Hand-over note after the visit to a household-goods retailer.

They want an own-label robot vacuum cleaner that also wipes the floor damp, sold with its charging dock. The buyers live in small flats with hard floors, thin rugs and low furniture, and won't pay for room mapping. This is a cheap product; price decides the listing. Volume is 100,000 a year.

What it has to do:
- Pass under furniture with 80 mm of clear height.
- Turn on the spot between chair legs 360 mm apart. Soft parts may brush the legs.
- Drive at 0.2 m/s or faster and cross door sills of 8 mm.
- Clean for one hour on a charge, at a mean draw of 14 W.
- Reach 1,000 Pa of suction with the inlet blocked.
- Hold 100 ml of dust that doesn't drop back out when the user empties it, and 120 ml of water.
- Weigh no more than 2 kg, full.
- Notice an obstacle ahead at a push of 5 N or less.
- Keep a small child's finger from anything that spins fast while the dust is being emptied.

The dock stands on the floor against a wall and may project 100 mm from it. The robot must find it and charge unaided. The retailer already stocks a 12 V adapter with a 5.5 x 2.1 mm barrel plug. It must feed the dock, and also the robot directly.

It is used indoors, in dry rooms, with hair, grit and some spilt water. Emptying, filling and washing must need no tools. A shop should be able to change the battery with a screwdriver.

# The design

Coordinates: x runs from nose (minus) to tail from the body's centre, and z is height above the floor.

**1. What the brief loads**
Full, the robot weighs about 1.75 kg (1.5 dry, 0.14 water, 0.1 dust; an estimate), or 17 N. The hard cases are an 8 mm sill, a full-speed bump and dragging a wet cloth.

**2. A 290 mm disc that turns inside 360**
- A round body needs less room to turn than a square one of the same width. Its top is at 70 mm, and the button ring reaches 70.5.
- A scanning head about 20 mm high would bring it to 90, over the limit and the price. It steers by bumper, three cliff sensors and the dock's infrared beams.
- Water sits in a tank behind and under the tail, out to radius 164. Inside the body, 140 ml would take two fifths of the bin's room.
- The wheel axle lies 14 mm behind centre. The nose then swings at 145 + 14 = 159 mm and the tank's corners at about 154, so the hard parts need 318 mm. An axle at the centre would need 328.

**3. Dirt reaches a narrow mouth without a roller**
- Two side brushes of 69 mm radius, on centres 156 apart, sweep 294 mm and bring dirt inward to a mouth 76 mm wide inside its skirt.
- A 35 mm roller would take half of the bin's 72 mm length and need another motor. The price is weaker pick-up from rugs.
- The throat, 68 x 9 mm with rounded corners, is about 600 mm². At 3 to 5 l/s, air moves at 5 to 8 m/s.
- A riser carries air into the bin up to z 40. Below that lip lie about 68 x 119 x 21 mm, less riser and filter: 125 ml that can't fall back while the bin is held level.

**4. The fan stack sets the height**
- A 60 mm impeller at 14,000 rpm has a tip speed of 44 m/s. Half of ρu² gives about 1,150 Pa.
- The impeller, its motor and the hood over them fill z 16 to 61.7, just under the deck.
- The motor gives 3.8 mN m, or 5.6 W at the shaft.
- The hood's slots are 3.8 mm wide, so a finger in the empty bin well stops there.

**5. One gear set for four drives**
- Wheels and brushes share three stages of 12 to 48 teeth, module 0.6: 64 to 1. Wheel gears lie in line; brush gears fold into a tub.
- Wheel: 5,000 rpm / 64 = 78 rpm, which on a 28 mm radius is 0.23 m/s.
- Torque: 2.2 mN m x 64 x 0.73 = 0.10 N m, so two wheels push with 7.1 N. Cloth (3.5 N x 0.6) and rolling drag (17 N x 0.05) need an estimated 3 N.
- Sill: a tyre bearing 7.1 N on an 8 mm step has a lever of 19.6 mm and needs 0.14 N m. That is above the rating but below the 0.35 peak.
- Teeth at peak: 0.35 / 0.0144 = 24 N, and 24 / (4.5 x 0.6 x 0.3) = 30 MPa, which acetal stands briefly: it yields at about 65.
- Shaft: the whole 17 N on one wheel, 3.6 mm outside the root of the 6 mm hexagon, gives about 3 MPa. An equal side force at the tyre's 28 mm radius adds some 22 MPa. Doubled for the notch at that root, the sum is 50, still below yield.

**6. Wheels that follow when the belly rides up**
- Fixed wheels would hang free once skids, mouth or tank ride on a sill. Each wheel's gearbox is therefore an arm that drops 12 mm.
- Its spring gives about 3.2 N at the tyre, less than the wheel bears, so on flat floor the arm stays on its upper stop.
- The motor lies on the pivot axis, so its lead hardly moves.
- Skids ahead of the caster, and ramps on mouth and tank, meet the sill.

**7. A bumper that feels a light push**
It covers 158 degrees and moves 4 mm against two springs: 2 N at rest, 3.2 N pushed in. Two lever switches report it.

**8. Water without a pump**
Three felt wicks meter water into a cloth held by hook tape. A pump or valve would add cost and wiring. The tank slides onto two hooks and clicks in. It keeps dripping when parked, so the user must take it off after mopping. Whoever forgets leaves a puddle to slip on: before release, the flow must be made to stop by itself when the wheels stop, and this proved on a full tank. What shuts the flow, and what drives it in a tank that comes off by hand, is to be worked out. That may cost the valve saved here.

**9. Power and dock**
- Two 18650 cells give 7.4 x 2.6 = 19.2 Wh, or 82 minutes at 14 W. One cell would give 41.
- The dock's foot reaches under the nose, so the dock is only 90.5 mm deep. Its notch guides the skids, and sprung leaves meet two pads under the robot.
- The jack is in the dock's end, which leaves the back free for the wall.

**Making, at 100,000 a year**
- Shells, covers, housings, bin and tank: injection-moulded ABS, mostly with 1.5 to 2 mm walls. Draft and ribs follow the way each mould opens; side openings need slides.
- Gears, impeller, caster fork and roller: moulded acetal, which slides well on steel and grips a pressed shaft.
- Windows, light pipe and beacon lens: moulded polycarbonate. Tyres and mouth lip: TPE. Brush hubs: polypropylene, moulded round their tufts.
- Filler plug: pressed silicone.
- Pads and contacts: stamped brass and phosphor bronze, nickel plated. Caster stem and pin: cold-headed steel, zinc plated.
- Seals, felts, cloth, mesh and feet: die cut. Springs: coiled.
- Boards: coated with acrylic lacquer after soldering, with sockets, switches and infrared parts masked.
- Bought: motors, battery pack, switches, jacks, beacon LED, pleated filter, bristle tufts, gear pins, clip, grommet and screws. Two sizes of tapping screw do all but the motors.

**Leads**
They run beside and over the wheel housings and round the bin well to the main board above the battery. None crosses an endlessly turning joint. Battery and top-shell leads have slack for unplugging.

**Assembly**
1. Fit charge pads, caster, cliff boards, bump switches and mouth to the chassis.
2. Lay in the brush gears and close their covers. Lay in the wheel arms and screw on their housings.
3. Fit the fan, lay its lead in the cradle, and close the hood over it.
4. Fit main board and switch insert; plug in the leads.
5. Build the top shell with boards, lid, button and panel; plug in its two leads and fix it with six screws from below.
6. Add bumper and lower strip, battery and hatch, then the brushes.
7. Open the lid and drop in the bin; slide on the welded tank with its cloth.
8. Wire the dock's board on its base, then screw on the body.

**Service**
Bin, filter, tank and cloth come out by hand. The battery hatch has two screws, each brush one.

**Check against the brief**
- 80 mm height: met, 70.5.
- Turning between legs 360 apart: met, 318 over hard parts; the bristles reach further and bend.
- 0.2 m/s: met, 0.23 at rated motor speed.
- 8 mm sill: to be tested. Torque suffices, but a tyre climbing unaided needs a friction coefficient near 1, more than TPE surely gives, and the brush hubs clear the floor by only 6 mm. The tyres' grooves run right across the tread, since staggered ones couldn't hook a straight edge; they may be louder. If they don't hook, a grippier tyre or a larger wheel is needed.
- One hour: met by calculation, 82 minutes with a new pack.
- 1,000 Pa: to be tested; estimate 1,150.
- Dust 100 ml: met with the bin held level, 125 below the lip; spilling from a tilted bin is to be tested, and may call for a flap on the riser.
- Water 120 ml: met, about 140 (belly 54, rear ring 86).
- Wiping damp: missed when parked. The tank drips on until it is taken off.
- 2 kg full: estimate 1.75, to be weighed.
- 5 N push: to be tested. Straight ahead the springs ask 3.2 N, to which switch levers and friction add; near the bumper's ends a sideways touch may go unnoticed.
- Finger guard: met by slot width, 3.8 mm against the 5.6 mm test finger for the smallest children (IEC 61032, probe 19); to be confirmed with a probe.
- Dock depth 100 mm: met, 90.5. It has no ballast and relies on the wall.
- Finding the dock unaided: to be tested.
- Charging unaided: not shown. As drawn, the leaves only just touch the pads at z 12.6; their preset and contact force have to be worked out.
- 12 V adapter: plug and voltage met, the same jack in robot and dock. The retailer must still say whether it gives the 0.6 A that charging takes.
- Emptying, filling and washing without tools, battery by screwdriver: met.
- Hair and grit: to be tested. Felt washers guard the brush bushes and a lapped joint the wheel gears.
- Spilt water: missed. The boards are coated against moisture, but nothing seals the fan or the boards' sockets against water. How to cover the sockets, and how to shield the fan motor without overheating it, is to be worked out, and may cost suction.
- Thin rugs: pick-up is to be tested, and the retailer asked whether a weaker one will do; if not, the mouth needs a roller.
- Low price: not costed. Parts, moulds and assembly must be, before release.

Other trade-offs: the springs absorb only about 0.01 J of the 0.046 J in a full-speed bump, and the stops take the rest. Whether the strip's two 3.5 mm pegs stand that repeatedly is still to be worked out. The side rocker is the only isolator; there is no separate emergency stop.

**To do next**
The model that follows doesn't have the first three yet.
1. Stop the drip: holds up release.
2. Protect the fan motor and the sockets from spills: holds up release.
3. Work out the preset and contact force of the dock's leaves: holds up release.
4. Test the climb over sills: holds up the tyre's mould, and so release.
5. Cost parts, moulds and assembly: holds up release.

design.py (build123d, millimetres) builds the pieces and their assembly, and ends with product, the parts list, where each made piece names the folder of its shop programs. Its other words: bodies: what moves as one, the first standing still; joins: how the copies of a body hold; joints: a tree, each at 0 in the pose drawn; flexible: thin and springy; stops: copies that meet at the end of a range; couples: gears, screws, belts and cables; followers: pushed along until they touch; rolls: how it runs on the floor; springs: their two ends; cables: drawn only; order: each copy with the way it comes from, and how far; show: about six seconds of the product at work; along: threaded on before the wire is fixed; limbs: a latch, tab or flap that bends as part of its piece; yearly: how many are made in a year; spec: the ratings, loads, sizes and flows of such a product; drives: what moves each axis; tools: tool points with their payload. Part 1 of 4:

FILE: design.py
"""Slim sweeping and mopping robot with water tank and charging dock. The nose points to -x; -y is its left side."""

from functools import cache
from math import acos, atan2, cos, degrees, hypot, pi, radians, sin, tan

from build123d import *


# ---------------------------------------------------------------- sizes
WALL, THIN_WALL = 2.0, 1.6
DRAFT, RIB_DRAFT, SHUT_DRAFT = 1.0, 0.6, 3.0
PLAY = 0.2  # between mouldings that move
SIDES = (-1, 1)  # left, right

# Body
BODY_R, SKIRT_Z = 145.0, 21.5
SHOULDER_R, SHOULDER_Z = 143.8, 66.5
CREST_R, CREST_Z = 135.1, 69.5
TOP_Z, DECK_Z = 70.0, 64.0
CEILING_Z = DECK_Z - WALL
UNDER_Z, UNDER_R = 13.0, 134.0  # flat of the underside
FLOOR_Z = UNDER_Z + WALL
SPLIT_X = -23.0  # where the shell's skirt ends
LEDGE_Z, LEDGE_R, NOSE_R = 23.8, 138.5, 126.0  # chassis behind the bumper
APRON_R = 136.5  # wall behind the bumper
TOWERS = [(x, s * y) for x, y in ((-80, 20.5), (-13, 127), (62, 108)) for s in SIDES]
TOWER_Z = 48.0
FIELD_Z, FIELD_H, FIELD_DEPTH = 46.5, 15.0, 0.5  # polished oval fields
TAIL_FIELD_W, FLANK_FIELD_W, FLANK_FIELD_ANGLE = 42.0, 52.0, 121.0
VENT_ANGLES, VENT_W, VENT_Z = range(49, 74, 3), 3.0, 40.0  # exhaust slots

# Screw bosses: outside, pilot and clearance diameters
BOSS, PILOT, CLEAR = 6.0, 2.3, 3.3  # for 2.9
SMALL_BOSS, SMALL_PILOT, SMALL_CLEAR = 4.5, 1.75, 2.6  # for 2.2

# Top
LID_R, SEAM_X, SEAM_GAP = 129.5, -80.0, 0.8
TRIM_R0, TRIM_R1, TRIM_Z, TRIM_LOW_Z = 130.6, 134.8, 68.8, 65.5
TRIM_PEG_R = 132.2
TRIM_PEGS = [(TRIM_PEG_R * cos(radians(a)), s * TRIM_PEG_R * sin(radians(a))) for a in (15, 55, 90, 128, 160) for s in SIDES]
NOTCH_D, NOTCH_X = 37.0, 116.5
BUTTON_X, BUTTON_D, BUTTON_TRAVEL, BUTTON_FLANGE_Z = -89.0, 25.2, 0.3, 66.5
BUTTON_FLOAT, BUTTON_STOP_Z = 0.3, 65.7  # the button rides on its switch, clear of panel and collar
RING_R0, RING_R1, RING_Z = 21.8, 25.0, 68.4
RING_PEGS = [(23.4 * cos(radians(a)), 23.4 * sin(radians(a))) for a in (0, 120, 240)]
LAMP_X, LAMP_D = -117.5, 2.0
HINGE_X, HINGE_Y, HINGE_Z, HINGE_PIN, HINGE_HALF, LID_OPEN = -95.0, 69.0, 65.5, 2.8, 7.5, 92
NECK_R, NECK_DEPTH, NECK_RIBS, NECK_RIB = 15.5, 6.6, 4, 1.6  # goosenecks
CATCH_X, CATCH_W, CATCH_Z, KEEPER_Z, CATCH_BARB, CATCH_BEND = 122.0, 12.0, 45.5, 50.5, 1.2, 5.5
CATCH_FOOT, KEEPER_MOUTH = 0.5, (1.8, 3.2)  # the catch swings in 1 mm outside its place, so its foot is pointed and the slot is chamfered
PANEL_SCREWS, PANEL_SEAT_Z = [(x, s * y) for x, y in ((-112, 27), (-84.5, 56.5), (-84.5, 81.5)) for s in SIDES], 60.5

# Bumper
BUMPER_END_X, BUMPER_TRAVEL = -27.3, 4.0
LIP_R, LIP_Z, BUMPER_SHOULDER_Z = 134.5, 68.7, 65.8
BUMPER_SCREWS = [(140.2 * cos(radians(a)), 140.2 * sin(radians(a))) for a in (120, 180, 240)]
GUIDE_X, GUIDE_Y, GUIDE_D = -42.0, 128.0, 3.5  # pegs of the lower strip
BUFFER_X, BUFFER_Y, BUFFER_Z, BUFFER_L = -137.6, 33.0, 30.0, 15.0  # springs
BUMPER_SPRING = {"wire": 0.4, "outer": 6.0, "active_coils": 10, "free_length": 22.0, "fitted_length": BUFFER_L}
BUFFER_PEG_L, SPRING_GRIP = 10.0, 0.2  # the end coil of each spring opens this much on the root of its peg
FEELER_X, FEELER_Y, FEELER_Z = -68.0, 105.0, 28.0  # lever switches
STRIKER_X, STRIKER_Y, FEELER_T = -73.1, 100.0, 5.8  # the striker moves a lever by 3.7
FEELER_PIVOT, FEELER_SWING = (-0.8, 5.2), 19
EYE_Z, EYE_H, EYE_W, DOCK_EYE_W = 50.0, 10.0, 32.0, 46.0  # infrared windows
SHADE_X, SHADE_HALF = -135.3, 7.0  # hides the other side from each receiver

# Switch recess
INSERT_ANGLE, INSERT_W, INSERT_TOP_Z, INSERT_FRAME = -79.5, 33.6, 56.3, 2.5
INSERT_PANEL_R, PANEL_T = 138.0, 1.5
ROCKER_Z, JACK_Z = 45.0, 31.7
ROCKER_CUT, JACK_CUT = (13.5, 9.0), (11.3, 9.8)  # cut-outs of the KCD11 rocker and the 5.5 x 2.1 jack

# Gear train of wheels and brushes, run in grease. Levels count along the pins, from the case's floor toward the motor
MODULE, PINION_TEETH, WHEEL_TEETH, SHIFT, BACKLASH = 0.6, 12, 48, 0.3, 0.14
CENTRES = MODULE * (PINION_TEETH + WHEEL_TEETH) / 2
STAGE = WHEEL_TEETH / PINION_TEETH
OUTPUT_LEVEL, SLOW_LEVEL, FAST_LEVEL, PINION_LEVEL = 1.8, 1.4, 5.4, 10.3
ROOF_LEVEL, MOTOR_LEVEL, STUB_LEVEL = 15.2, 17.2, 10.8
CLUSTER_PINION_W, CLUSTER_W, FACE_W = 5.4, 8.4, 4.5
SLOW_PIN_LEVEL, FAST_PIN_LEVEL, PIN_D, PIN_L, PIN_BOSS = -1.0, 0.2, 2.0, 16.0, 4.2
PIN_ROOM = 0.7  # over the end of an ISO 2338 pin, which may be 0.5 too long
SHAFT_D, HEX_AF, HEX_LEVEL, HEX_L = 8.0, 6.0, -6.3, 6.0
MOTOR_D, MOTOR_SCREW_R, MOTOR_SHAFT_D = 24.4, 8.5, 2.0  # 370 and 310 frames, ordered with M2.5 holes 17 apart
LONG_MOTOR_L, SHORT_MOTOR_L, ENCODER_L = 30.8, 18.0, 6.0
STEEL_PRESS, GLUE = 0.02, 0.1  # on the diameter: steel in plastic, play of a glued seat

# Wheel modules
AXLE_X, TYRE_R, TYRE_W, RIM_R, TYRE_LEVEL = 14.0, 28.0, 14.0, 24.2, -3.5
CASE_Y, CASE_HALF = 95.5, 18.0
ARM_L, ARM_TILT, ARM_DROP = 3 * CENTRES, 4.0, 13.0
PIVOT_X, PIVOT_Z = AXLE_X - ARM_L * cos(radians(ARM_TILT)), TYRE_R + ARM_L * sin(radians(ARM_TILT))
TRUNNION_D, COLLAR_D = 8.0, 28.0
CASE_SCREWS = [(x, s * y) for x, y in ((-13.4, 13.4), (47, 15.2)) for s in SIDES]
BAY_Y0, BAY_Y1, ARCH_Y, ARCH_R, BAY_WALL = 68.3, 98.8, 114.5, 31.0, 1.8
BAY_X0, BAY_X1, BAY_ROOF_Z = -56.0, 34.5, 51.0
HOUSING_SCREWS = [(41.2, 84), (-2, 121.2), (-58, 61.6)]
LUG_X, LUG_LEVEL, LUG_GAP, LUG_FIN, LUG_WEB = 18.0, 22.0, 4.4, 5.0, 1.3
LUG_LEAD, ARM_PEG_L = 1.0, 12.0
SPRING_X = AXLE_X - LUG_X * cos(radians(ARM_TILT))
SPRING_Y, SPRING_Z = CASE_Y - LUG_LEVEL, TYRE_R + LUG_X * sin(radians(ARM_TILT)) + LUG_WEB
ARM_SPRING = {"wire": 0.6, "outer": 8.0, "active_coils": 11, "free_length": 37.0, "fitted_length": round(BAY_ROOF_Z - SPRING_Z, 2)}  # with the arm's weight, 3.6 N at a tyre that bears 4.6 N or more

# Side brushes
BRUSH_X, BRUSH_Y, BRUSH_LEVEL_Z, TUB_Z = -78.0, 78.0, 22.8, 29.0
POCKET_R, POCKET_Z, FELT_T = 11.0, BRUSH_LEVEL_Z + HEX_LEVEL, 1.5  # the hub is sunk in the underside
TRAIN_ANGLE, FOLD_ANGLE = -108.0, -205.0
BRUSH_SCREWS = [(-62.6, 93.6), (-112, 34)]
BRUSH_R, BRUSH_DROOP, BRUSH_APEX_Z, BRUSH_POSE = 69.0, 25.0, POCKET_Z - FELT_T, 179.0  # the tips pass 2 beyond the flank and the nose
HUB_R, HUB_WELL, TUFT_D, TUFT_ROOT, TUFT_L = 13.0, 2.6, 2.4, 7.5, 64.0

# Caster, and the skids that lift it onto a sill
CASTER_X, CASTER_TRAIL, ROLLER_R, ROLLER_W = -93.0, 5.0, 8.0, 11.0
FORK_Z, WELL_Z, WELL_R, SOCKET_Z, STEM_D = 19.0, 24.2, 15.3, 41.0, 4.0
STEM_PLAY, THRUST_R = 0.55, 3.0  # at the mouth of the drafted socket; the fork bears on a narrow land, so that it swivels lightly
SKID_X0, SKID_X1, SKID_Y, SKID_Z, SKID_T = -124.5, -104.5, 12.0, 2.5, 2.2
RAMP_ANGLE = 25.0  # of the ramps before the mouth and the tank's belly

# Air way
MOUTH_X0, MOUTH_X1, MOUTH_HALF, MOUTH_SCREW = -5.5, 3.5, 34.0, (-1.0, 46.0)  # 600 mm2 in the throat and under the skirt: 5 to 8 m/s
LIP_X, LIP_HALF, MOUTH_RIM_Z, MOUTH_RAMPS = 7.5, 40.0, 5.5, 5
BIN_X0, BIN_X1, BIN_HALF, BIN_Z0, BIN_Z1, RISER_Z = -21.5, 50.5, 61.7, 17.7, 62.5, 40.0
BIN_FRONT_R, BIN_REAR_R = 16.0, 8.0  # unlike corners: bin and cover fit one way only
BIN_X, LATCH_W, LATCH_Z, LATCH_RIB = (BIN_X0 + BIN_X1) / 2, 15.0, 48.5, 1.3
FILTER_HALF, FILTER_H, FILTER_T, FILTER_GAP = 41.0, 39.0, 12.0, 1.35
FILTER_EAR, FILTER_EAR_T = 2.0, 1.3  # they pass the bin's guides only on the side of the seal
PORT_HALF, PORT_Z0, PORT_Z1 = 35.0, 31.0, 55.0
GRILLE_SLOTS, GRILLE_PITCH, GRILLE_BAR = 13, 5.5, 1.7  # keeps a child's finger from the impeller while the bin is out
MOUTH_SEAL_W, FAN_SEAL_W, SEAL_T = 4.0, 5.0, 4.0  # soft EPDM foam, 2 kPa when a third squeezed
FAN_X, IMPELLER_R, SCROLL_Z, SCROLL_LID_T, INLET_R = 91.0, 30.0, 24.0, 1.6, 20.0
HOOD_X, HOOD_BACK_X, HOOD_HALF, HOOD_Z = 52.5, 116.0, 44.0, 61.7
GROMMET_D, GROMMET_Z, CRADLE_W, LEAD_Y = 5.0, 31.0, 8.0, 72.0  # the fan's lead
HOOD_SCREWS, SCROLL_SCREWS = [(61, -49), (61, 49)], [(120, -34.5), (125, 38)]
FAN_MOTOR_Z = SCROLL_Z + SCROLL_LID_T + 0.8  # on two collars, which let its pad be squeezed by a fifth

# Battery, boards and contacts
CELLS_X, CELLS_HALF_X, CELLS_HALF_Y, CELLS_ROOF_Z = -48.5, 19.8, 35.3, 34.5
HATCH_SCREWS = [(CELLS_X, -41.6), (CELLS_X, 41.6)]
BATTERY_PLUG = (-39.2, -15.0)
BOARD_T = 1.6
MAIN_X, MAIN_Z, MAIN_SIZE = -50.2, 47.5, (49.0, 116.0)
MAIN_HOLES = [(x, y) for x in (-13, 13) for y in (-31, 31)]
PH_PITCH, XH_PITCH = 2.0, 2.5  # JST plugs
# Each socket's middle, and the direction from its first pin to its last
MAIN_SOCKETS = {"battery": ((BATTERY_PLUG[0] - MAIN_X, BATTERY_PLUG[1]), 270), "rocker": ((20.0, -42.0), 90), "jack": ((17.0, -54.0), 0), "fan": ((17.0, 53.3), 180),
                **{name: ((-20.5, y), 270) for name, y in (("left brush", -43), ("pads", -28), ("front cliff", -13), ("receiver", 13), ("button", 28), ("right brush", 43))},
                **{f"{hand} {name}": ((x, y), angle) for name, x in (("bump", -19.5), ("wheel", -8.5), ("cliff", 4.5)) for hand, y, angle in (("left", -54, 0), ("right", 54, 180))}}
KEY_SOCKET, EYE_SOCKET, CLIFF_SOCKET = (0.0, 2.7), (2.7, 0.0), (0.0, 4.2)
KEY_BOARD_X, KEY_BOARD_Z, KEY_BOARD_SIZE, KEY_HOLES = -99.0, 55.9, (46.0, 20.0), [(-12, 0), (19, 0)]
EYE_BOARD_X, EYE_BOARD_Z, EYE_BOARD_SIZE, EYE_HOLES = -121.0, 43.4, (20.0, 40.0), [(3, -16), (3, 16)]
CLIFF_Z, CLIFF_SIZE, CLIFF_HOLES = 24.5, (28.0, 14.0), [(-11, 0), (11, 0)]
CLIFF_PLACES = [(-119.0, 0, 90), (-39.5, -110.5, 180), (-39.5, 110.5, 0)]
CLIFF_SIGHT, CLIFF_EYES = (5.6, 7.0), [(-3.5, 0), (3.5, 0)]
PAD_X, PAD_Y, PAD_L, PAD_W, PAD_T, PAD_R, PAD_TAB = -110.0, 25.0, 16.0, 7.0, 0.4, 0.5, 2.0
PAD_FACE = (13.0, 15.0)

# Water tank
TANK_R, TANK_HALF, TANK_END_X, TANK_TOP_Z, TANK_Z, TANK_WALL = 164.0, 105.0, 102.0, 34.5, 9.0, 1.5
TANK_SEAM_Z, SHELF_Z = TANK_Z + TANK_WALL, UNDER_Z - 0.3
SHELF_X, SHELF_HALF, BELLY_X, BELLY_Z, BELLY_R = 66.0, 85.0, 80.0, 4.0, 149.0
FILLER_R, FILLER_ANGLE, FILLER_DEPTH = 154.7, -8.0, 1.5
PLUG_AT, PLUG_HEAD, PLUG_TAB, PLUG_T, PLUG_LIFT = (-6.0, 0), (14.0, 10.0), 11.5, 2.0, 0.7  # head and pull tab
FILLER_HOLE = (11.0, 7.0)
GRIP_X, GRIP_Y = 146.5, 50.5
TANK_VENT, TANK_VENT_D = (154.0, -40.3), 1.0
HOOK_X0, HOOK_X1, CLICK_X, CLICK_Y = 76.0, 97.0, 73.0, 70.0
HOOK_MOUTH, HOOK_FLARE, HOOK_DIP = 6.0, 2.0, 1.0  # lead-in of the hooks: its length, aside and down
RUNNER_X, RUNNER_W, RUNNER_TAPER, RUNNER_TIP = 70.0, 3.0, 8.0, 0.6
WELD_SINK = 0.3  # the tank's bottom stands on its energy director, as it does before the weld sinks it
WICKS = [(115, 0), (98, -38), (98, 38)]
CLOTH_T, TAPE_T = 4.5, 0.8  # the cloth is thicker than the gap under the belly, so that it presses on the floor

# Dock
DOCK_R0, DOCK_R1, DOCK_H, DOCK_RIM_Z = 145.8, 186.5, 80.0, 0.8
DOCK_CORNER, DOCK_END_ANGLE, DOCK_END_DRAFT = (-157.0, 79.2), 22.0, 4.6
FOOT_X, FOOT_ANGLE, FOOT_Z, FOOT_SLOPE, COVE_R = -96.0, 16.5, 10.5, 1.3, 2.0
BEACON_X, MOUND_Z, LENS_TOP_Z, CAP_Z, LENS_D = -168.0, 86.5, 92.3, 95.0, 21.5
DOCK_BASE_Z, DOCK_BASE_T, BEACON_LED_Z = 1.0, 1.8, 80.2
DOCK_BOARD_X, DOCK_BOARD_Z, DOCK_BOARD_SIZE, DOCK_HOLES = -164.5, 45.4, (24.0, 84.0), [(1.5, -37), (1.5, 37)]
DOCK_SOCKETS = {"jack": (-8.5, -28.0), "contacts": (-8.5, -19.0), "beacon": (6.5, 19.5)}
BAFFLE_PEGS, DOCK_PEGS = [(-8.5, -7.0), (-8.5, 7.0)], [(8.0, -37.0), (8.0, 37.0)]
SIDE_BEAM, BEAM_TOE, WING_HALF = (-3.0, 8.5), 12.0, 9.0  # the side emitters look outward, past the wings of the beam guide
BERTH_X, BERTH_HALF, BERTH_MOUTH = -124.0, 15.0, 19.0  # notch in the foot, which funnels the skids
LEAF_X, LEAF_Z, LEAF_T, LEAF_W, LEAF_SLOT_X, LEAF_SLOT_L = -156.0, 7.2, 0.5, 7.0, -118.0, 34.0
LEAF_RUNS, LEAF_BENDS, LEAF_R = (41.4, 3.65, 4.0, 3.0), (60, -60, -50), 1.5
DOCK_JACK_ALONG, DOCK_JACK_Z = 9.7, 22.0  # in the right end, so that the back stands against a wall
DOCK_FEET = [(x, s * y) for x, y in ((-171, 47), (-108, 46)) for s in SIDES]

FAR = 200.0
CUT = Mode.SUBTRACT


# ---------------------------------------------------------------- sketches and features
def polar(r, angle, centre=(0, 0)):
    return centre[0] + r * cos(radians(angle)), centre[1] + r * sin(radians(angle))


def facing_up(edges):
    face = Face(Wire(edges))
    return face if face.normal_at().Z > 0 else -face


def outline(*corners):
    """A face through corners (x, y), or (x, y, radius) where they are rounded."""
    points, turns, edges = [Vector(c[0], c[1]) for c in corners], [], []
    for k, corner in enumerate(corners):
        p, r = points[k], corner[2] if len(corner) > 2 else 0
        u, v = (points[k - 1] - p).normalized(), (points[(k + 1) % len(points)] - p).normalized()
        half = radians(u.get_angle(v)) / 2
        turns.append((p + u * (r / tan(half)), p + (u + v).normalized() * (r / sin(half) - r), p + v * (r / tan(half))) if r else (p,))
    for k, turn in enumerate(turns):
        if (turn[0] - turns[k - 1][-1]).length > 1e-6:
            edges.append(Edge.make_line(turns[k - 1][-1], turn[0]))
        if len(turn) == 3:
            edges.append(Edge.make_three_point_arc(*turn))
    return facing_up(edges)


def panel(x0, x1, y0, y1, r=0):
    return outline((x0, y0, r), (x1, y0, r), (x1, y1, r), (x0, y1, r))


def centred(length, width, r=0, at=(0, 0)):
    return panel(at[0] - length / 2, at[0] + length / 2, at[1] - width / 2, at[1] + width / 2, r)


def oval(length, width, at=(0, 0)):
    return centred(length, width, width / 2, at)


def disc(d, at=(0, 0)):
    return Face(Wire.make_circle(d / 2, Plane((*at, 0))))


def hexagon(across_flats):
    return outline(*[polar(across_flats / 2 / cos(pi / 6), 60 * k) for k in range(6)])


def symmetric(*corners):
    """An outline from its corners on the +y side."""
    return outline(*corners, *[(c[0], -c[1], *c[2:]) for c in corners[::-1] if c[1]])


def hull(*circles):
    """A belt round circles (x, y, radius), given anticlockwise."""
    pairs = list(zip(circles, circles[1:] + circles[:1]))
    normals = [degrees(atan2(b[1] - a[1], b[0] - a[0]) - acos((a[2] - b[2]) / hypot(b[0] - a[0], b[1] - a[1]))) for a, b in pairs]
    edges = []
    for k, (a, b) in enumerate(pairs):
        sweep = (normals[k] - normals[k - 1]) % 360
        edges.append(Edge.make_three_point_arc(*[polar(a[2], normals[k - 1] + sweep * f, a) for f in (0, 0.5, 1)]))
        edges.append(Edge.make_line(polar(a[2], normals[k], a), polar(b[2], normals[k], b)))
    return facing_up(edges)


def grown(face, by):
    return facing_up(face.face().outer_wire().offset_2d(by, kind=Kind.INTERSECTION).edges())


def drafted(sketch, z0, z1, angle=DRAFT):
    """The sketch extruded from z0 to z1, its walls leaning in toward z1."""
    way = 1 if z1 > z0 else -1
    solid = Solid.extrude(sketch.face().translate((0, 0, z0)), (0, 0, z1 - z0))
    walls = [f for f in solid.faces() if abs(f.normal_at().Z) < 0.5]
    return solid.draft(walls, Plane((0, 0, z0), z_dir=(0, 0, way)), angle) if angle else solid


def straight(sketch, z0, z1):
    return drafted(sketch, z0, z1, 0)


def turned(*profile, at=(0, 0)):
    """A profile of (r, z) corners revolved about an upright axis."""
    return Solid.revolve(Plane.XZ * outline(*profile), 360, Axis.Z).moved(Location((*at, 0)))


def post(d, root, tip, at=(0, 0), angle=RIB_DRAFT, lead=0):
    """A boss, peg or core pin: d across at its tip and thicker toward its root; lead chamfers the tip."""
    back = tip + (lead if root > tip else -lead)
    end = [(d / 2, back), (d / 2 - lead, tip)] if lead else [(d / 2, tip)]
    return turned((0, root), (d / 2 + abs(tip - root) * tan(radians(angle)), root), *end, (0, tip), at=at)


def bore(d, z0, z1, at=(0, 0)):
    return straight(disc(d, at), z0, z1)


def pilot(d, mouth, end, at=(0, 0), lead=0.3, angle=RIB_DRAFT):
    """A cored hole with a lead-in at its mouth."""
    way, narrow = 1 if end > mouth else -1, (abs(end - mouth) - lead) * tan(radians(angle))
    return turned((0, mouth), (d / 2 + lead, mouth), (d / 2, mouth + way * lead), (d / 2 - narrow, end), (0, end), at=at)


def socket(d, mouth, end, at=(0, 0), lead=0.3):
    """The seat of a pin, peg or shaft: it has no draft."""
    return pilot(d, mouth, end, at, lead, 0)


def spring_peg(sizes, root, tip, at):
    """A hollow peg whose root grips the end coil of a spring, and its core."""
    r, way = sizes["outer"] / 2 - sizes["wire"] + SPRING_GRIP / 2, 1 if tip > root else -1
    return turned((0, root - way), (r, root - way), (r, root + way * 1.5), (r - 0.25, root + way * 2.5), (r - 0.4, tip - way * 0.6), (r - 0.8, tip), (0, tip), at=at), post(2 * r - 3.2, tip, root, at)


def both(*shapes):
    """The shapes and their mirror images on the left side."""
    return [*shapes, *[s.mirror(Plane.XZ) for s in shapes]]


def moved(holes, x, y=0):
    return [(x + u, y + v) for u, v in holes]


def radial(angle):
    """Sketch plane that looks at the body from outside: x along the wall, y up, z the radius."""
    return Plane((0, 0, 0), x_dir=(*polar(1, angle + 90), 0), z_dir=(*polar(1, angle), 0))


REAR, FRONT, RIGHT, LEFT = radial(0), radial(180), radial(90), radial(-90)


def wall_r(z):
    """Radius of the body's side wall at height z."""
    return BODY_R + (SHOULDER_R - BODY_R) * (z - SKIRT_Z) / (SHOULDER_Z - SKIRT_Z)


def wall_layer(inner, outer):
    """What lies between two offsets of the side wall."""
    return turned((wall_r(0) + inner, 0), (wall_r(0) + outer, 0), (wall_r(MOUND_Z) + outer, MOUND_Z), (wall_r(MOUND_Z) + inner, MOUND_Z))


def behind(x, z0, z1):
    return drafted(panel(x, FAR, -FAR, FAR), z0, z1)


def ahead(x, z0, z1, angle=DRAFT):
    return drafted(panel(-FAR, x, -FAR, FAR), z0, z1, angle)


def ear(at, anchor, z, boss):
    """A screw ear on a cover whose rim is at z, with a collar that drops over the boss."""
    r = boss / 2 + 1.3
    return [drafted(hull((*at, r), (*anchor, r - 0.5)), z, z + WALL, 0), bore(2 * r, z - 1, z + 1, at)]


def ear_holes(at, z, boss, clear):
    return [socket(boss + PLAY, z - 1, z, at, 0.2), bore(clear, z - 1, z + 4, at)]


# ---------------------------------------------------------------- outlines that several pieces share
def bay_outline(grow=0, inner_y=BAY_Y0):
    """Plan of the right wheel bay."""
    x0, x1 = AXLE_X - ARCH_R - 1, AXLE_X + ARCH_R
    return grown(outline((BAY_X0, inner_y, 2), (BAY_X1, inner_y, 2), (BAY_X1, BAY_Y1 - 2.5), (x1, BAY_Y1 - 2.5, 2), (x1, ARCH_Y, 2), (x0, ARCH_Y, 2), (x0, BAY_Y1), (BAY_X0, BAY_Y1, 2)), grow or 1e-3)


def trunnion_seats():
    return [RIGHT * bore(d + PLAY, y - 3, y + 3, (-PIVOT_X, PIVOT_Z)) for d, y in ((COLLAR_D, BAY_Y0 - 1), (TRUNNION_D, BAY_Y1 + 1))]


BRUSH_AXES = [polar(k * CENTRES, TRAIN_ANGLE, (BRUSH_X, BRUSH_Y)) for k in range(3)]  # right side: output, slow, fast, motor
BRUSH_AXES.append(polar(CENTRES, FOLD_ANGLE, BRUSH_AXES[2]))


def tub_outline(grow=0):
    """Plan of the right brush gearbox."""
    return hull((*BRUSH_AXES[0], 16 + grow), (*BRUSH_AXES[3], 12 + grow), (*BRUSH_AXES[2], 16 + grow))


def volute(grow=0, duct=45):
    """Plan of the fan's scroll: quarter circles that widen by equal steps, then the outlet duct."""
    r, step, flare = IMPELLER_R + 2.5, 2.5, 115
    heel = (r + 3 * step, 10.5)
    end, tongue = polar(duct + 9, flare, heel), (4, r)
    face = outline(tongue, (-r - step, r, r + step / 2), (-r - step, -r - 2 * step, r + 1.5 * step), (r + 3 * step, -r - 2 * step, r + 2.5 * step), (*heel, r + 3.5 * step), end, polar(duct - 26, flare, tongue))
    return (grown(face, grow) if grow else face).translate((FAN_X, 0, 0))


def hood_outline(grow=0):
    return grown(symmetric((HOOD_X, HOOD_HALF, 2.5), (HOOD_X + 13, HOOD_HALF, 8), (HOOD_BACK_X, 22, 14)), grow or 1e-3)


def mouth_outline(grow=0):
    return panel(MOUTH_X0 - grow, MOUTH_X1 + grow, -MOUTH_HALF - grow, MOUTH_HALF + grow, 4 + grow)


def bin_outline(grow=0):
    return symmetric((BIN_X0 - grow, BIN_HALF + grow, BIN_FRONT_R + grow), (BIN_X1 + grow, BIN_HALF + grow, BIN_REAR_R + grow))


def well_outline(grow=0):
    """The bin's well. The fan's seal pushes the bin against its front wall."""
    return bin_outline(0.55 + grow).translate((0.38, 0, 0))


def latch_slots():
    return both(drafted(centred(LATCH_W + 4.4, 8, 0, (BIN_X, BIN_HALF)), DECK_Z + 1, LATCH_Z - 4, SHUT_DRAFT))


def port_outline(grow=0):
    return panel(-PORT_HALF - grow, PORT_HALF + grow, PORT_Z0 - grow, PORT_Z1 + grow, 2 + grow)


def cells_outline(grow=0):
    return centred(2 * (CELLS_HALF_X + grow), 2 * (CELLS_HALF_Y + grow), 3 + grow, (CELLS_X, 0))


HOOK_TOE_Z, HOOK_KNEE = SHELF_Z - TANK_WALL - PLAY, HOOK_X1 - HOOK_MOUTH


def hook_plan(y0, y1, more=0):
    """Plan of the tank's right hook, which flares toward the tail."""
    x0, x1 = HOOK_X0 - more, HOOK_X1 + more
    return outline((x0, y0), (HOOK_KNEE, y0), (x1, y0 + HOOK_FLARE), (x1, y1 + HOOK_FLARE), (HOOK_KNEE, y1), (x0, y1))


def hook_windows():
    """Openings in the floor through which the mould forms the tank's hooks."""
    side = outline((0, HOOK_TOE_Z), (HOOK_KNEE, HOOK_TOE_Z), (HOOK_X1 + 1, HOOK_TOE_Z - HOOK_DIP * (1 + 1 / HOOK_MOUTH)), (HOOK_X1 + 1, TOP_Z), (0, TOP_Z))
    return both(drafted(hook_plan(SHELF_HALF - 0.3, SHELF_HALF + RUNNER_W + 0.5, 0.6), FLOOR_Z + 0.5, HOOK_TOE_Z - 2, SHUT_DRAFT) & LEFT * straight(side, -FAR, 0))


def ramp_rib(side, y, thickness, root):
    """A rib that hangs from root along x, with that side view."""
    return LEFT * straight(side, -FAR, FAR) & drafted(centred(2 * FAR, thickness, 0, (0, y)), root, 0, RIB_DRAFT)


def cliff_place(k):
    x, y, angle = CLIFF_PLACES[k]
    return Location((x, y, 0), angle)


def screw_tower(at, root, top):
    """A hollow cone, and the room in it for a screw that goes in from below."""
    return post(9.2, root, top, at, 0.8), [post(6.2, root - 1, top - WALL, at, 0.8), bore(CLEAR, top - WALL - 1, top + 1, at)]


# ---------------------------------------------------------------- chassis and shell
def dish(inset):
    """Outer form of the chassis at inset 0, the room in it at inset WALL."""
    top = LEDGE_Z + (40 if inset else 0)
    if inset:
        rear = turned((0, UNDER_Z + inset), (UNDER_R - 0.3 * inset, UNDER_Z + inset), (144.3 - 1.7 * inset, 20.4), (144.4 - 1.7 * inset, LEDGE_Z), (144.4 - 1.7 * inset, top), (0, top))
        front = turned((0, UNDER_Z + inset), (NOSE_R - 0.7 * inset, UNDER_Z + inset), (NOSE_R + 3.6 - inset, LEDGE_Z), (NOSE_R + 3.6 - inset, top), (0, top))
    else:
        rear = turned((0, UNDER_Z), (UNDER_R, UNDER_Z, 3), (144.3, 20.3), (144.3, SKIRT_Z - 0.1), (142.7, SKIRT_Z - 0.1), (142.7, top - 0.5), (142.2, top), (0, top))
        front = turned((0, UNDER_Z), (NOSE_R, UNDER_Z, 2), (NOSE_R + 3, top - WALL), (LEDGE_R, top - WALL), (LEDGE_R, top), (0, top))
    return (rear & behind(SPLIT_X + inset, top + 1, 0)) + front


def arm_stop_z():
    """Height of the pad on which the lug of a hanging wheel arm lands."""
    tilt = radians(ARM_TILT + ARM_DROP)
    return PIVOT_Z - (ARM_L - LUG_X + LUG_GAP + THIN_WALL) * sin(tilt) - LUG_FIN * cos(tilt) - 0.05


@cache
def make_chassis():
    middle = dish(WALL / 2) + bore(2 * LEDGE_R - 4, LEDGE_Z - 1, TOP_Z)
    towers = [screw_tower(at, UNDER_Z + 0.5, TOWER_Z) for at in TOWERS]
    root = FLOOR_Z - 0.5
    with BuildPart() as chassis:
        add(dish(0))
        add(dish(WALL), mode=CUT)
        # Wheel bays: coamings with cradles for the trunnions, stop pads, bosses for the housings
        add(both(drafted(bay_outline(BAY_WALL + 0.2), root, PIVOT_Z, RIB_DRAFT), *[post(BOSS, root, PIVOT_Z, at) for at in HOUSING_SCREWS]))
        add(both(drafted(bay_outline(), PIVOT_Z, FLOOR_Z, RIB_DRAFT), straight(bay_outline(-0.3, BAY_Y0 + 7.2), UNDER_Z - 1, FLOOR_Z + 1), *trunnion_seats()), mode=CUT)
        add(both(straight(centred(3, 7, 0, (SPRING_X + 3, BAY_Y0 + 3)), root, arm_stop_z())))
        # Brush gearboxes: tub, bush, pin bosses, pocket for the hub
        add(both(drafted(tub_outline(THIN_WALL + 0.15), root, TUB_Z, RIB_DRAFT) & middle, *[post(SMALL_BOSS, root, TUB_Z, at) for at in BRUSH_SCREWS]))
        add(both(drafted(tub_outline(), TUB_Z, FLOOR_Z, RIB_DRAFT) & (dish(WALL) + bore(2 * LEDGE_R, LEDGE_Z, TOP_Z))), mode=CUT)
        bosses, holes = lower_bearings(BRUSH_AXES, root - BRUSH_LEVEL_Z, HEX_LEVEL)
        add(both(post(2 * (POCKET_R + WALL), root, POCKET_Z + WALL, BRUSH_AXES[0], DRAFT), *[b.translate((0, 0, BRUSH_LEVEL_Z)) for b in bosses]))
        add(both(post(2 * POCKET_R, UNDER_Z, POCKET_Z, BRUSH_AXES[0], SHUT_DRAFT), *[h.translate((0, 0, BRUSH_LEVEL_Z)) for h in holes]), mode=CUT)
        # Battery bay under the main board, caster well, screw towers
        add([drafted(cells_outline(WALL), root, CELLS_ROOF_Z + WALL), post(2 * WELL_R + 2 * WALL, root, WELL_Z + WALL, (CASTER_X, 0), DRAFT), *[t[0] for t in towers]])
        add([post(STEM_D + 4, WELL_Z + 1, SOCKET_Z, (CASTER_X, 0)), *[post(SMALL_BOSS, CELLS_ROOF_Z + 1, MAIN_Z, at) for at in moved(MAIN_HOLES, MAIN_X)]])
        add([post(SMALL_BOSS, root, UNDER_Z + 6.5, at) for at in HATCH_SCREWS])
        add([drafted(cells_outline(), UNDER_Z, CELLS_ROOF_Z), post(2 * WELL_R, UNDER_Z, WELL_Z, (CASTER_X, 0), DRAFT), *[room for t in towers for room in t[1]]], mode=CUT)
        add([pilot(STEM_D + STEM_PLAY, WELL_Z, SOCKET_Z, (CASTER_X, 0)), straight(centred(17, 22, 2, BATTERY_PLUG), CELLS_ROOF_Z - 1, CELLS_ROOF_Z + 3)], mode=CUT)
        # Skids before the caster
        add(both(ramp_rib(outline((SKID_X0, UNDER_Z + 1), (SKID_X0, UNDER_Z), (SKID_X1 - 1.5, SKID_Z, 3), (SKID_X1 - 0.2, SKID_Z, 0.5), (SKID_X1, UNDER_Z + 1)), SKID_Y, SKID_T, UNDER_Z + 1)))
        # Fan scroll
        add([drafted(volute(THIN_WALL), root, SCROLL_Z, RIB_DRAFT), *[post(BOSS, root, SCROLL_Z, at) for at in HOOD_SCREWS + SCROLL_SCREWS]])
        add(drafted(volute(0, 50), SCROLL_Z, FLOOR_Z, RIB_DRAFT), mode=CUT)
        # Rests for the bin, chimneys and bosses for the cliff sensors
        add([straight(centred(10, THIN_WALL, 0, (x, y)), root, BIN_Z0) for x in (BIN_X0 + BIN_FRONT_R + 4, BIN_X1 - BIN_REAR_R - 5) for y in (3.5 - BIN_HALF, BIN_HALF - 3.5)])
        for k in range(len(CLIFF_PLACES)):
            add([cliff_place(k) * s for s in (drafted(centred(CLIFF_SIGHT[0] + 2 * CLIFF_EYES[1][0] + 2.8, CLIFF_SIGHT[1] + 2.8, 2.3), root, CLIFF_Z - 3), *[post(SMALL_BOSS, root, CLIFF_Z, at) for at in CLIFF_HOLES])])
        # Seats of the bumper's springs between flared cheeks, pedestals of its switches, slots for the switch insert
        seat = BUFFER_X + BUFFER_L
        cheeks = symmetric((-0.15, 3.2), (-3.5, 4.5), (-3.5, 6.2), (1.9, 4.4)).translate((seat, BUFFER_Y, 0))
        add(both(drafted(cheeks, root, BUFFER_Z + 4, RIB_DRAFT) & middle,
                 drafted(centred(3.6, 11, 1, (FEELER_X + 4.5, FEELER_Y)), root, FEELER_Z, RIB_DRAFT) & middle,
                 *[post(PIN_D - 0.15, FEELER_Z - 1, FEELER_Z + 5, (FEELER_X + 4.5, FEELER_Y + s * 3.25), 0.3, 0.3) for s in SIDES]))
        back, edge = INSERT_PANEL_R - PANEL_T, INSERT_W / 2
        add([Rot(Z=INSERT_ANGLE) * s & middle + bore(282, SKIRT_Z, TOP_Z) for s in both(drafted(panel(back - 2, back + 3.6, edge + 0.3, edge + 4.8), root, 32, RIB_DRAFT))])
        add([Rot(Z=INSERT_ANGLE) * s for s in (drafted(panel(back - 0.25, back + 2.05, -edge - 3.1, edge + 3.1), 33, SKIRT_Z - 0.1, RIB_DRAFT), straight(panel(back, FAR, -edge - PLAY, edge + PLAY), SKIRT_Z - 0.1, LEDGE_Z + 1))], mode=CUT)
        # Hooks and click tongues for the tank
        add(both(drafted(hook_plan(SHELF_HALF + 0.3, SHELF_HALF + RUNNER_W + 2.3), UNDER_Z + 1, HOOK_TOE_Z - THIN_WALL)))
        add([*hook_windows(), *both(straight(centred(24, 11, 1, (CLICK_X + 7, CLICK_Y)) - centred(24, 8, 0.5, (CLICK_X + 8.5, CLICK_Y)), UNDER_Z - 1, FLOOR_Z + 1))], mode=CUT)
        add(both(post(2, UNDER_Z + 0.2, SHELF_Z - 0.8, (CLICK_X, CLICK_Y), 45)))
        # Openings in floor and ledge
        add([straight(mouth_outline(), UNDER_Z - 1, FLOOR_Z + 1), *both(bore(SMALL_CLEAR, UNDER_Z - 1, FLOOR_Z + 1, MOUTH_SCREW)),
             *[cliff_place(k) * drafted(centred(*CLIFF_SIGHT, 1, at), CLIFF_Z - 3, UNDER_Z - 1) for k in range(len(CLIFF_PLACES)) for at in CLIFF_EYES],
             *both(*[straight(centred(1.3, PAD_W + PLAY, 0, (PAD_X + s * (PAD_L - PAD_T) / 2, PAD_Y)), UNDER_Z - 1, FLOOR_Z + 0.2) for s in SIDES]),
             *both(straight(hull((GUIDE_X + 0.1, GUIDE_Y, GUIDE_D / 2 + 0.15), (GUIDE_X + BUMPER_TRAVEL - 0.1, GUIDE_Y, GUIDE_D / 2 + 0.15)), SKIRT_Z, LEDGE_Z + 1)),
             *[straight(centred(BUMPER_TRAVEL + 9, 9, 3, (x + 0.8, y)), SKIRT_Z, LEDGE_Z + 1) for x, y in BUMPER_SCREWS]], mode=CUT)  # the last ones let the bumper yaw
        # Pilot holes
        add([*both(*[pilot(PILOT, PIVOT_Z, FLOOR_Z + 1, at) for at in HOUSING_SCREWS], *[pilot(SMALL_PILOT, TUB_Z, FLOOR_Z + 1, at) for at in BRUSH_SCREWS]),
             *[pilot(PILOT, SCROLL_Z, FLOOR_Z + 0.5, at) for at in HOOD_SCREWS + SCROLL_SCREWS],
             *[pilot(SMALL_PILOT, MAIN_Z, CELLS_ROOF_Z + WALL, at) for at in moved(MAIN_HOLES, MAIN_X)],
             *[pilot(SMALL_PILOT, UNDER_Z, UNDER_Z + 5.4, at) for at in HATCH_SCREWS],
             *[cliff_place(k) * pilot(SMALL_PILOT, CLIFF_Z, FLOOR_Z + 1, at) for k in range(len(CLIFF_PLACES)) for at in CLIFF_HOLES]], mode=CUT)
    return chassis.part


def dome(inset):
    """Outer form of the top shell at inset 0, the room in it at inset WALL."""
    low, deck = (SKIRT_Z - 5 if inset else SKIRT_Z), DECK_Z - inset
    rear = turned((0, deck), (CREST_R - 0.1 + inset, deck), (CREST_R + inset, CREST_Z - 1.35 * inset), (SHOULDER_R - inset, SHOULDER_Z - 0.7 * inset, 1), (wall_r(low) - inset, low), (0, low))
    front = turned((0, deck), (APRON_R - inset, deck, 0.8 if inset else 1.5), (APRON_R + 0.7 - inset, low), (0, low))
    return (rear & behind(SPLIT_X + inset - 0.3, 0, TOP_Z)) + front


def shell_notches():
    """Openings that run up from the shell's rim: for the bumper's ribs and bosses, the switch insert and the exhaust."""
    def notch(plane, u0, u1, top, r0, r1, lean=tan(radians(2))):
        rise = (top - SKIRT_Z + 1) * lean
        return plane * straight(outline((u0 - rise, SKIRT_Z - 1), (u1 + rise, SKIRT_Z - 1), (u1, top, 0.5), (u0, top, 0.5)), r0, r1)
    x, y = BUMPER_SCREWS[0]
    return [notch(FRONT, -18.5, 18.5, EYE_Z + 8.5, 128, 140),
            *both(notch(FRONT, -BUFFER_Y - 6, -BUFFER_Y + 6, BUFFER_Z + 5.5, 124, 138), notch(FRONT, -STRIKER_Y - 3, -STRIKER_Y + 3, FEELER_Z + 8, 80, 99), notch(RIGHT, -x - 9, -x + 5, 32.5, y - 9, y + 4)),
            notch(radial(INSERT_ANGLE), -INSERT_W / 2 - 0.1, INSERT_W / 2 + 0.1, INSERT_TOP_Z + 0.15, 139, 148, tan(radians(RIB_DRAFT))),
            *[notch(radial(a), -VENT_W / 2, VENT_W / 2, VENT_Z, 140, 148) for a in VENT_ANGLES]]


WELL_FOOT_Z = FLOOR_Z + 4


@cache
def make_top_shell():
    root = CEILING_Z + 0.5
    with BuildPart() as shell:
        add(dome(0))
        add([dome(WALL), bore(2 * (BODY_R - WALL) - 0.2, 0, LEDGE_Z + PLAY), *shell_notches()], mode=CUT)
        add(REAR * drafted(oval(TAIL_FIELD_W + 3, FIELD_H + 3, (0, FIELD_Z)), BODY_R + 6, BODY_R - 6, 12) & wall_layer(-FIELD_DEPTH, 3), mode=CUT)
        # Well for the bin, open toward the fan
        add(drafted(well_outline(WALL), root, WELL_FOOT_Z) - drafted(panel(BIN_X1 - 3, FAR, -HOOD_HALF - 4, HOOD_HALF + 4), 0, CEILING_Z))
        add([drafted(well_outline(), DECK_Z + 1, 0), *latch_slots()], mode=CUT)
        # Bosses for the towers and the small boards, wells for the front panel
        small = [(at, KEY_BOARD_Z + BOARD_T) for at in moved(KEY_HOLES, KEY_BOARD_X)] + [(at, EYE_BOARD_Z + BOARD_T) for at in moved(EYE_HOLES, EYE_BOARD_X)]
        add([*[post(BOSS, root, TOWER_Z, at) for at in TOWERS], *[post(SMALL_BOSS, root, z, at) for at, z in small], *[post(SMALL_BOSS + 3.6, root, PANEL_SEAT_Z - WALL, at, DRAFT) for at in PANEL_SCREWS]])
        add([*[pilot(PILOT, TOWER_Z, CEILING_Z, at) for at in TOWERS], *[pilot(SMALL_PILOT, z, CEILING_Z + 1, at) for at, z in small],
             *[hole for at in PANEL_SCREWS for hole in (post(SMALL_BOSS + 0.3, DECK_Z + 1, PANEL_SEAT_Z, at, 3), bore(SMALL_CLEAR, PANEL_SEAT_Z - 3, DECK_Z, at))]], mode=CUT)
        baffle = symmetric((SHADE_X, SHADE_HALF), (SHADE_X + THIN_WALL, SHADE_HALF), (SHADE_X + THIN_WALL, 0.8), (-124, 0.8))
        add(drafted(baffle, root, EYE_BOARD_Z + BOARD_T + 0.3, RIB_DRAFT))  # between and before the two receivers
        keeper = outline((CATCH_X + 0.05, root), (CATCH_X + 0.2, KEEPER_Z), (CATCH_X + 1.6, KEEPER_Z), (CATCH_X + 1.8, root - 4), (CATCH_X + 4, root))
        add(ramp_rib(keeper, 0, CATCH_W + 5, root))  # keeper of the catch
        add(both(drafted(centred(2, 6, 0, (FEELER_X + 1.8, FEELER_Y)), root, FEELER_Z + FEELER_T + PLAY, RIB_DRAFT)))  # blades that keep the bump switches on their pegs
        back = INSERT_PANEL_R - PANEL_T
        add(Rot(Z=INSERT_ANGLE) * drafted(panel(back - 1.8, back - 0.15, -8, 8), root, INSERT_TOP_Z - 1, RIB_DRAFT))  # backs the switch insert
        # Cradles and slots for the lid, collar under the button
        add([*both(straight(centred(6.6, 2 * HINGE_HALF + 9.2, 0.5, (HINGE_X, HINGE_Y)), DECK_Z - 0.5, HINGE_Z + 1.3)), turned((BUTTON_D / 2 - 0.4, DECK_Z - 0.5), (BUTTON_D / 2 + 1, DECK_Z - 0.5), (BUTTON_D / 2 + 1, BUTTON_STOP_Z), (BUTTON_D / 2 - 0.4, BUTTON_STOP_Z), at=(BUTTON_X, 0))])
        seat = HINGE_PIN / 2 + PLAY / 2
        add([*both(RIGHT * straight(outline((-HINGE_X - seat, TOP_Z), (-HINGE_X - seat, HINGE_Z - seat, seat), (-HINGE_X + seat, HINGE_Z - seat, seat), (-HINGE_X + seat, TOP_Z)), HINGE_Y - HINGE_HALF - 4.7, HINGE_Y + HINGE_HALF + 4.7),
                   drafted(panel(HINGE_X - 4, HINGE_X + NECK_R + NECK_DEPTH + 1.2, HINGE_Y - HINGE_HALF - 0.3, HINGE_Y + HINGE_HALF + 0.3), TOP_Z, CEILING_Z - 1)),
             bore(11, CEILING_Z - 1, DECK_Z + 1, (BUTTON_X, 0)), bore(4, CEILING_Z - 1, DECK_Z + 1, (LAMP_X, 0)),
             straight(panel(CATCH_X - 3.8, CATCH_X + 0.1, -CATCH_W / 2 - 1, CATCH_W / 2 + 1, 0.5), CEILING_Z - 1, DECK_Z + 1),
             LEFT * straight(outline((CATCH_X - 1, DECK_Z), (CATCH_X, DECK_Z - KEEPER_MOUTH[1]), (CATCH_X + KEEPER_MOUTH[0], DECK_Z)), -CATCH_W / 2 - 0.5, CATCH_W / 2 + 0.5),
             *[socket(PIN_D + 0.4, DECK_Z, CEILING_Z - 0.1, at, 0.2) for at in TRIM_PEGS]], mode=CUT)
    return shell.part


@cache
def make_trim_ring():
    with BuildPart() as ring:
        add(turned((TRIM_R0, DECK_Z), (TRIM_R1, DECK_Z), (TRIM_R1 - 0.1, TRIM_Z), (TRIM_R0 + 0.1, TRIM_Z, 0.3)))
        add(ahead(SPLIT_X + 1, TOP_Z, TRIM_LOW_Z), mode=CUT)  # it steps down under the bumper
        groove = turned((TRIM_R0 + 1.3, DECK_Z - 1), (TRIM_R1 - 1.3, DECK_Z - 1), (TRIM_R1 - 1.4, TRIM_Z - 1.4), (TRIM_R0 + 1.4, TRIM_Z - 1.4))
        add(groove & drafted(panel(SPLIT_X + 2.5, FAR, -FAR, FAR), DECK_Z - 2, TOP_Z) - drafted(centred(40, 2 * 14.5, 0, (LID_R, 0)), TOP_Z, DECK_Z - 3), mode=CUT)
        add(drafted(disc(NOTCH_D, (NOTCH_X, 0)), TOP_Z, DECK_Z - 1), mode=CUT)  # finger notch
        add(drafted(panel(LID_R, FAR, -6, 6), TOP_Z, DECK_Z - 1), mode=CUT)
        add([post(PIN_D, TRIM_Z - 1 if x > SPLIT_X else TRIM_LOW_Z - 0.5, CEILING_Z, (x, y), 0, 0.3) for x, y in TRIM_PEGS])  # they locate it while its glue sets
    return ring.part


def top_plate():
    """The round plate with its skirt, from which front panel and lid are cut."""
    return turned((0, TOP_Z), (LID_R - 0.1, TOP_Z, 0.5), (LID_R, DECK_Z), (LID_R - 1.4, DECK_Z), (LID_R - 1.5, TOP_Z - WALL), (0, TOP_Z - WALL))


@cache
def make_front_panel():
    under, hole = TOP_Z - WALL, BUTTON_D / 2 + 0.25
    with BuildPart() as front:
        add(top_plate() & ahead(SEAM_X - SEAM_GAP / 2, DECK_Z - 1, TOP_Z + 1))
        add(bore(2 * RING_R1 + 0.3, DECK_Z, TOP_Z + 1, (BUTTON_X, 0)), mode=CUT)
        add(turned((hole, under), (hole, TOP_Z), (RING_R0 - 0.1, TOP_Z), (RING_R0 - 0.1, RING_Z), (RING_R1 + 0.6, RING_Z), (RING_R1 + 0.6, RING_Z - 1.7), (RING_R0 - 1.8, RING_Z - 1.7), (RING_R0 - 1.9, under), at=(BUTTON_X, 0)))
        add([post(SMALL_BOSS, under + 0.5, PANEL_SEAT_Z, at) for at in PANEL_SCREWS])
        add(both(*[straight(centred(2.4, 3.4, 0, (HINGE_X, HINGE_Y + s * (HINGE_HALF + 2.5))), under + 0.5, HINGE_Z + HINGE_PIN / 2 + PLAY) for s in SIDES]))  # caps of the hinge
        add([*[pilot(SMALL_PILOT, PANEL_SEAT_Z, under, at) for at in PANEL_SCREWS], *[bore(PIN_D + 0.1, RING_Z - 3, RING_Z + 1, at) for at in moved(RING_PEGS, BUTTON_X)],
             socket(LAMP_D + GLUE, under, TOP_Z, (LAMP_X, 0), 0.2)], mode=CUT)
    return front.part


def gooseneck_blank():
    """The slab, thinner toward its foot, from which the right hinge arm is cut."""
    return drafted(panel(HINGE_X - 6, 0, HINGE_Y - HINGE_HALF, HINGE_Y + HINGE_HALF), TOP_Z + 10, HINGE_Z - 24, RIB_DRAFT)


def gooseneck():
    """The right hinge arm: a thin curved wall with ribs behind it, which run on under the lid."""
    top, r0, r1, r2 = TOP_Z - WALL + 0.5 - HINGE_Z, NECK_R, NECK_R + THIN_WALL, NECK_R + NECK_DEPTH
    side = outline((r0, top), (r0, -r0, r0 - 2), (2, -r0), (1.6, 1.6, 1.5), (-2.3, 1.6, 1.5), (-1.9, -r2, 3), (r2, -r2, r2 - 1.3), (r2, -1.1, 0.1), (50, 0.5), (50, top))
    side -= disc(2 * r0) & panel(3, FAR, -FAR, 0)
    behind_wall = outline((-4, -r1), (r1, -r1, r1 - 0.5), (r1, top + 1), (60, top + 1), (60, -30), (-4, -30))
    pitch = (2 * HINGE_HALF - 0.2 - NECK_RIB) / (NECK_RIBS - 1)
    grooves = [drafted(centred(2 * FAR, pitch - NECK_RIB + 0.5, 0, (0, HINGE_Y + (k + 1 - NECK_RIBS / 2) * pitch)), HINGE_Z - 24, TOP_Z, RIB_DRAFT) for k in range(NECK_RIBS - 1)]
    neck, room = [LEFT * straight(face.translate((HINGE_X, HINGE_Z, 0)), -FAR, 0) for face in (side, behind_wall)]
    return (neck & gooseneck_blank()) - [groove & room for groove in grooves]

@cache
def make_lid():
    under = TOP_Z - WALL
    with BuildPart() as lid:
        add(top_plate())
        add([ahead(SEAM_X + SEAM_GAP / 2 + 0.1, TOP_Z + 1, DECK_Z - 1), bore(2 * RING_R1 + 3.2, DECK_Z, TOP_Z + 1, (BUTTON_X, 0))], mode=CUT)
        add(drafted(panel(LID_R - 5, FAR, -12, 12), DECK_Z - 1, under, SHUT_DRAFT), mode=CUT)  # room for a finger
        # Ribs, the two that keep the bin down, goosenecks with their pins, and the catch
        add([straight(centred(1.1, 2 * half, 0, (x, 0)), under + 0.5, under - 2.4) for x, half in ((-45, 115), (65, 105))])
        add(both(straight(panel(-45, 65, 75.1, 76.2), under + 0.5, under - 2.4), drafted(centred(40, 1.2, 0, (BIN_X, 45)), under + 0.5, BIN_Z1 + THIN_WALL + 0.3, RIB_DRAFT)))
        add(both(gooseneck(), LEFT * bore(HINGE_PIN, -HINGE_Y - HINGE_HALF - 4.3, -HINGE_Y + HINGE_HALF + 4.3, (HINGE_X, HINGE_Z))))
        tip = CATCH_X + CATCH_BARB
        barb = outline((CATCH_X - 1.35, under + 0.5), (CATCH_X - 1.1, CATCH_Z), (CATCH_X - 1.1 + CATCH_FOOT, CATCH_Z), (tip, KEEPER_Z - CATCH_BARB - 0.4), (tip, KEEPER_Z - CATCH_BARB), (CATCH_X, KEEPER_Z), (CATCH_X, under + 0.5))
        add(LEFT * straight(barb, -CATCH_W, CATCH_W) & drafted(centred(10, CATCH_W, 0, (CATCH_X, 0)), under + 1, CATCH_Z - 1))
    return lid.part


@cache
def make_button_ring():
    with BuildPart() as ring:
        add(turned((RING_R0, RING_Z), (RING_R1, RING_Z), (RING_R1, TOP_Z - 0.3), (RING_R0 + 0.4, TOP_Z + 0.5), (RING_R0, TOP_Z + 0.5)))
        add([post(PIN_D - 0.2, RING_Z + 0.3, RING_Z - 2, at, 0, 0.3) for at in RING_PEGS])
    return ring.part


KEY_TOP_Z = KEY_BOARD_Z + BOARD_T + 5  # top of the 6 x 6 x 5 tactile switch


@cache
def make_start_button():
    r, under = BUTTON_D / 2, TOP_Z - WALL - BUTTON_FLOAT
    with BuildPart() as button:
        add(turned((0, TOP_Z + 0.5), (r - 0.05, TOP_Z + 0.5, 0.6), (r, under), (r + 1.5, under), (r + 1.5, BUTTON_FLANGE_Z), (r - 1.4, BUTTON_FLANGE_Z), (r - 1.5, TOP_Z - 1.1), (1.6, TOP_Z - 1.1), (1.4, KEY_TOP_Z), (0, KEY_TOP_Z)))
    return button.part


@cache
def make_light_pipe():
    r, under = LAMP_D / 2, TOP_Z - WALL
    with BuildPart() as pipe:
        add(turned((0, TOP_Z), (r - 0.15, TOP_Z), (r, TOP_Z - 0.15), (r, under), (1.7, under), (1.7, under - 1.2), (1.3, under - 1.2), (1.15, KEY_TOP_Z - 3), (0, KEY_TOP_Z - 3)))
    return pipe.part


def eye_outline(width, grow=0):
    return oval(width + 2 * grow, EYE_H + 2 * grow, (0, EYE_Z))


def flank_field():
    """The oval field on the bumper's right flank. Its front end runs out along the way that the mould opens."""
    r = FIELD_H / 2
    angle = FLANK_FIELD_ANGLE + degrees((FLANK_FIELD_W / 2 - r) / BODY_R)
    y = polar(wall_r(FIELD_Z), angle)[1]
    with BuildSketch() as front:
        with Locations((y, FIELD_Z)):
            Ellipse(-r * cos(radians(angle)), r)
            Rectangle(12, FIELD_H, align=(Align.MIN, Align.CENTER))
    rear = outline((-FLANK_FIELD_W / 2, FIELD_Z - r, r), (5, FIELD_Z - r), (5, FIELD_Z + r), (-FLANK_FIELD_W / 2, FIELD_Z + r, r))
    return (radial(FLANK_FIELD_ANGLE) * straight(rear, BODY_R - 6, BODY_R + 3) + REAR * straight(front.sketch, -110, -60)) & wall_layer(-FIELD_DEPTH, 2)


@cache
def make_bumper():
    shoe = LEDGE_Z + 0.1
    peg, core = spring_peg(BUMPER_SPRING, BUFFER_X, BUFFER_X + BUFFER_PEG_L, (BUFFER_Y, BUFFER_Z))
    with BuildPart() as bumper:
        add(turned((LIP_R, LIP_Z, 0.4), (SHOULDER_R, BUMPER_SHOULDER_Z, 1), (BODY_R, SKIRT_Z), (BODY_R - WALL, SKIRT_Z), (SHOULDER_R - WALL, BUMPER_SHOULDER_Z - 1.1), (LIP_R, LIP_Z - 1.7)) & ahead(BUMPER_END_X, 0, TOP_Z, 0))
        add(both(flank_field()), mode=CUT)
        # Bosses for the strip, shoes that ride on the chassis, spring pegs and strikers
        inside = wall_layer(-FAR / 2, -1)
        add([straight(hull((x, y, SMALL_BOSS / 2), (x - 13, y, SMALL_BOSS / 2 + 0.3)), SKIRT_Z, SKIRT_Z + 7) & inside & REAR * drafted(centred(20, 27, 0, (y, SKIRT_Z - 6.5)), x - 13, x + 4, 2) for x, y in BUMPER_SCREWS])
        add(both(REAR * drafted(panel(14.2, 15.8, shoe - 0.1, shoe + 5), -BODY_R, -134, RIB_DRAFT) & inside,
                 REAR * drafted(panel(STRIKER_Y - 1.2, STRIKER_Y + 1.2, shoe - 0.1, FEELER_Z + 6), -106, STRIKER_X, RIB_DRAFT) & inside,
                 REAR * post(7, -BODY_R, BUFFER_X, (BUFFER_Y, BUFFER_Z)) & inside, REAR * peg))
        add([FRONT * straight(eye_outline(EYE_W), BODY_R - 6, BODY_R + 1), *both(REAR * core), *[pilot(SMALL_PILOT, SKIRT_Z, SKIRT_Z + 5.3, at) for at in BUMPER_SCREWS]], mode=CUT)
    return bumper.part


@cache
def make_bumper_strip():
    low = SKIRT_Z - WALL
    with BuildPart() as strip:
        add(turned((133.5, SKIRT_Z), (BODY_R - 0.6, SKIRT_Z), (BODY_R - 0.6, low + 1), (BODY_R - 1.6, low), (133.5, low)) & ahead(GUIDE_X + 5, 0, TOP_Z, 0))
        add(both(straight(hull((GUIDE_X, GUIDE_Y, 3.2), (GUIDE_X - 2, GUIDE_Y + 4, 5)), low, SKIRT_Z), post(GUIDE_D, low + 1, LEDGE_Z - 0.1, (GUIDE_X, GUIDE_Y), 0, 0.3)))
        add([bore(SMALL_CLEAR, low - 1, SKIRT_Z + 1, at) for at in BUMPER_SCREWS], mode=CUT)
    return strip.part


@cache
def make_bumper_window():
    with BuildPart() as window:
        add(FRONT * straight(eye_outline(EYE_W, -GLUE / 2), BODY_R - 8, BODY_R) & wall_layer(-WALL - 0.6, -0.4))
        add(FRONT * straight(eye_outline(EYE_W, 2), BODY_R - 8, BODY_R) & wall_layer(-WALL - 1.25, -WALL - 0.05))
        add(FRONT * straight(eye_outline(EYE_W, -1.4), BODY_R - 8, BODY_R) & wall_layer(-8, -1.8), mode=CUT)
    return window.part
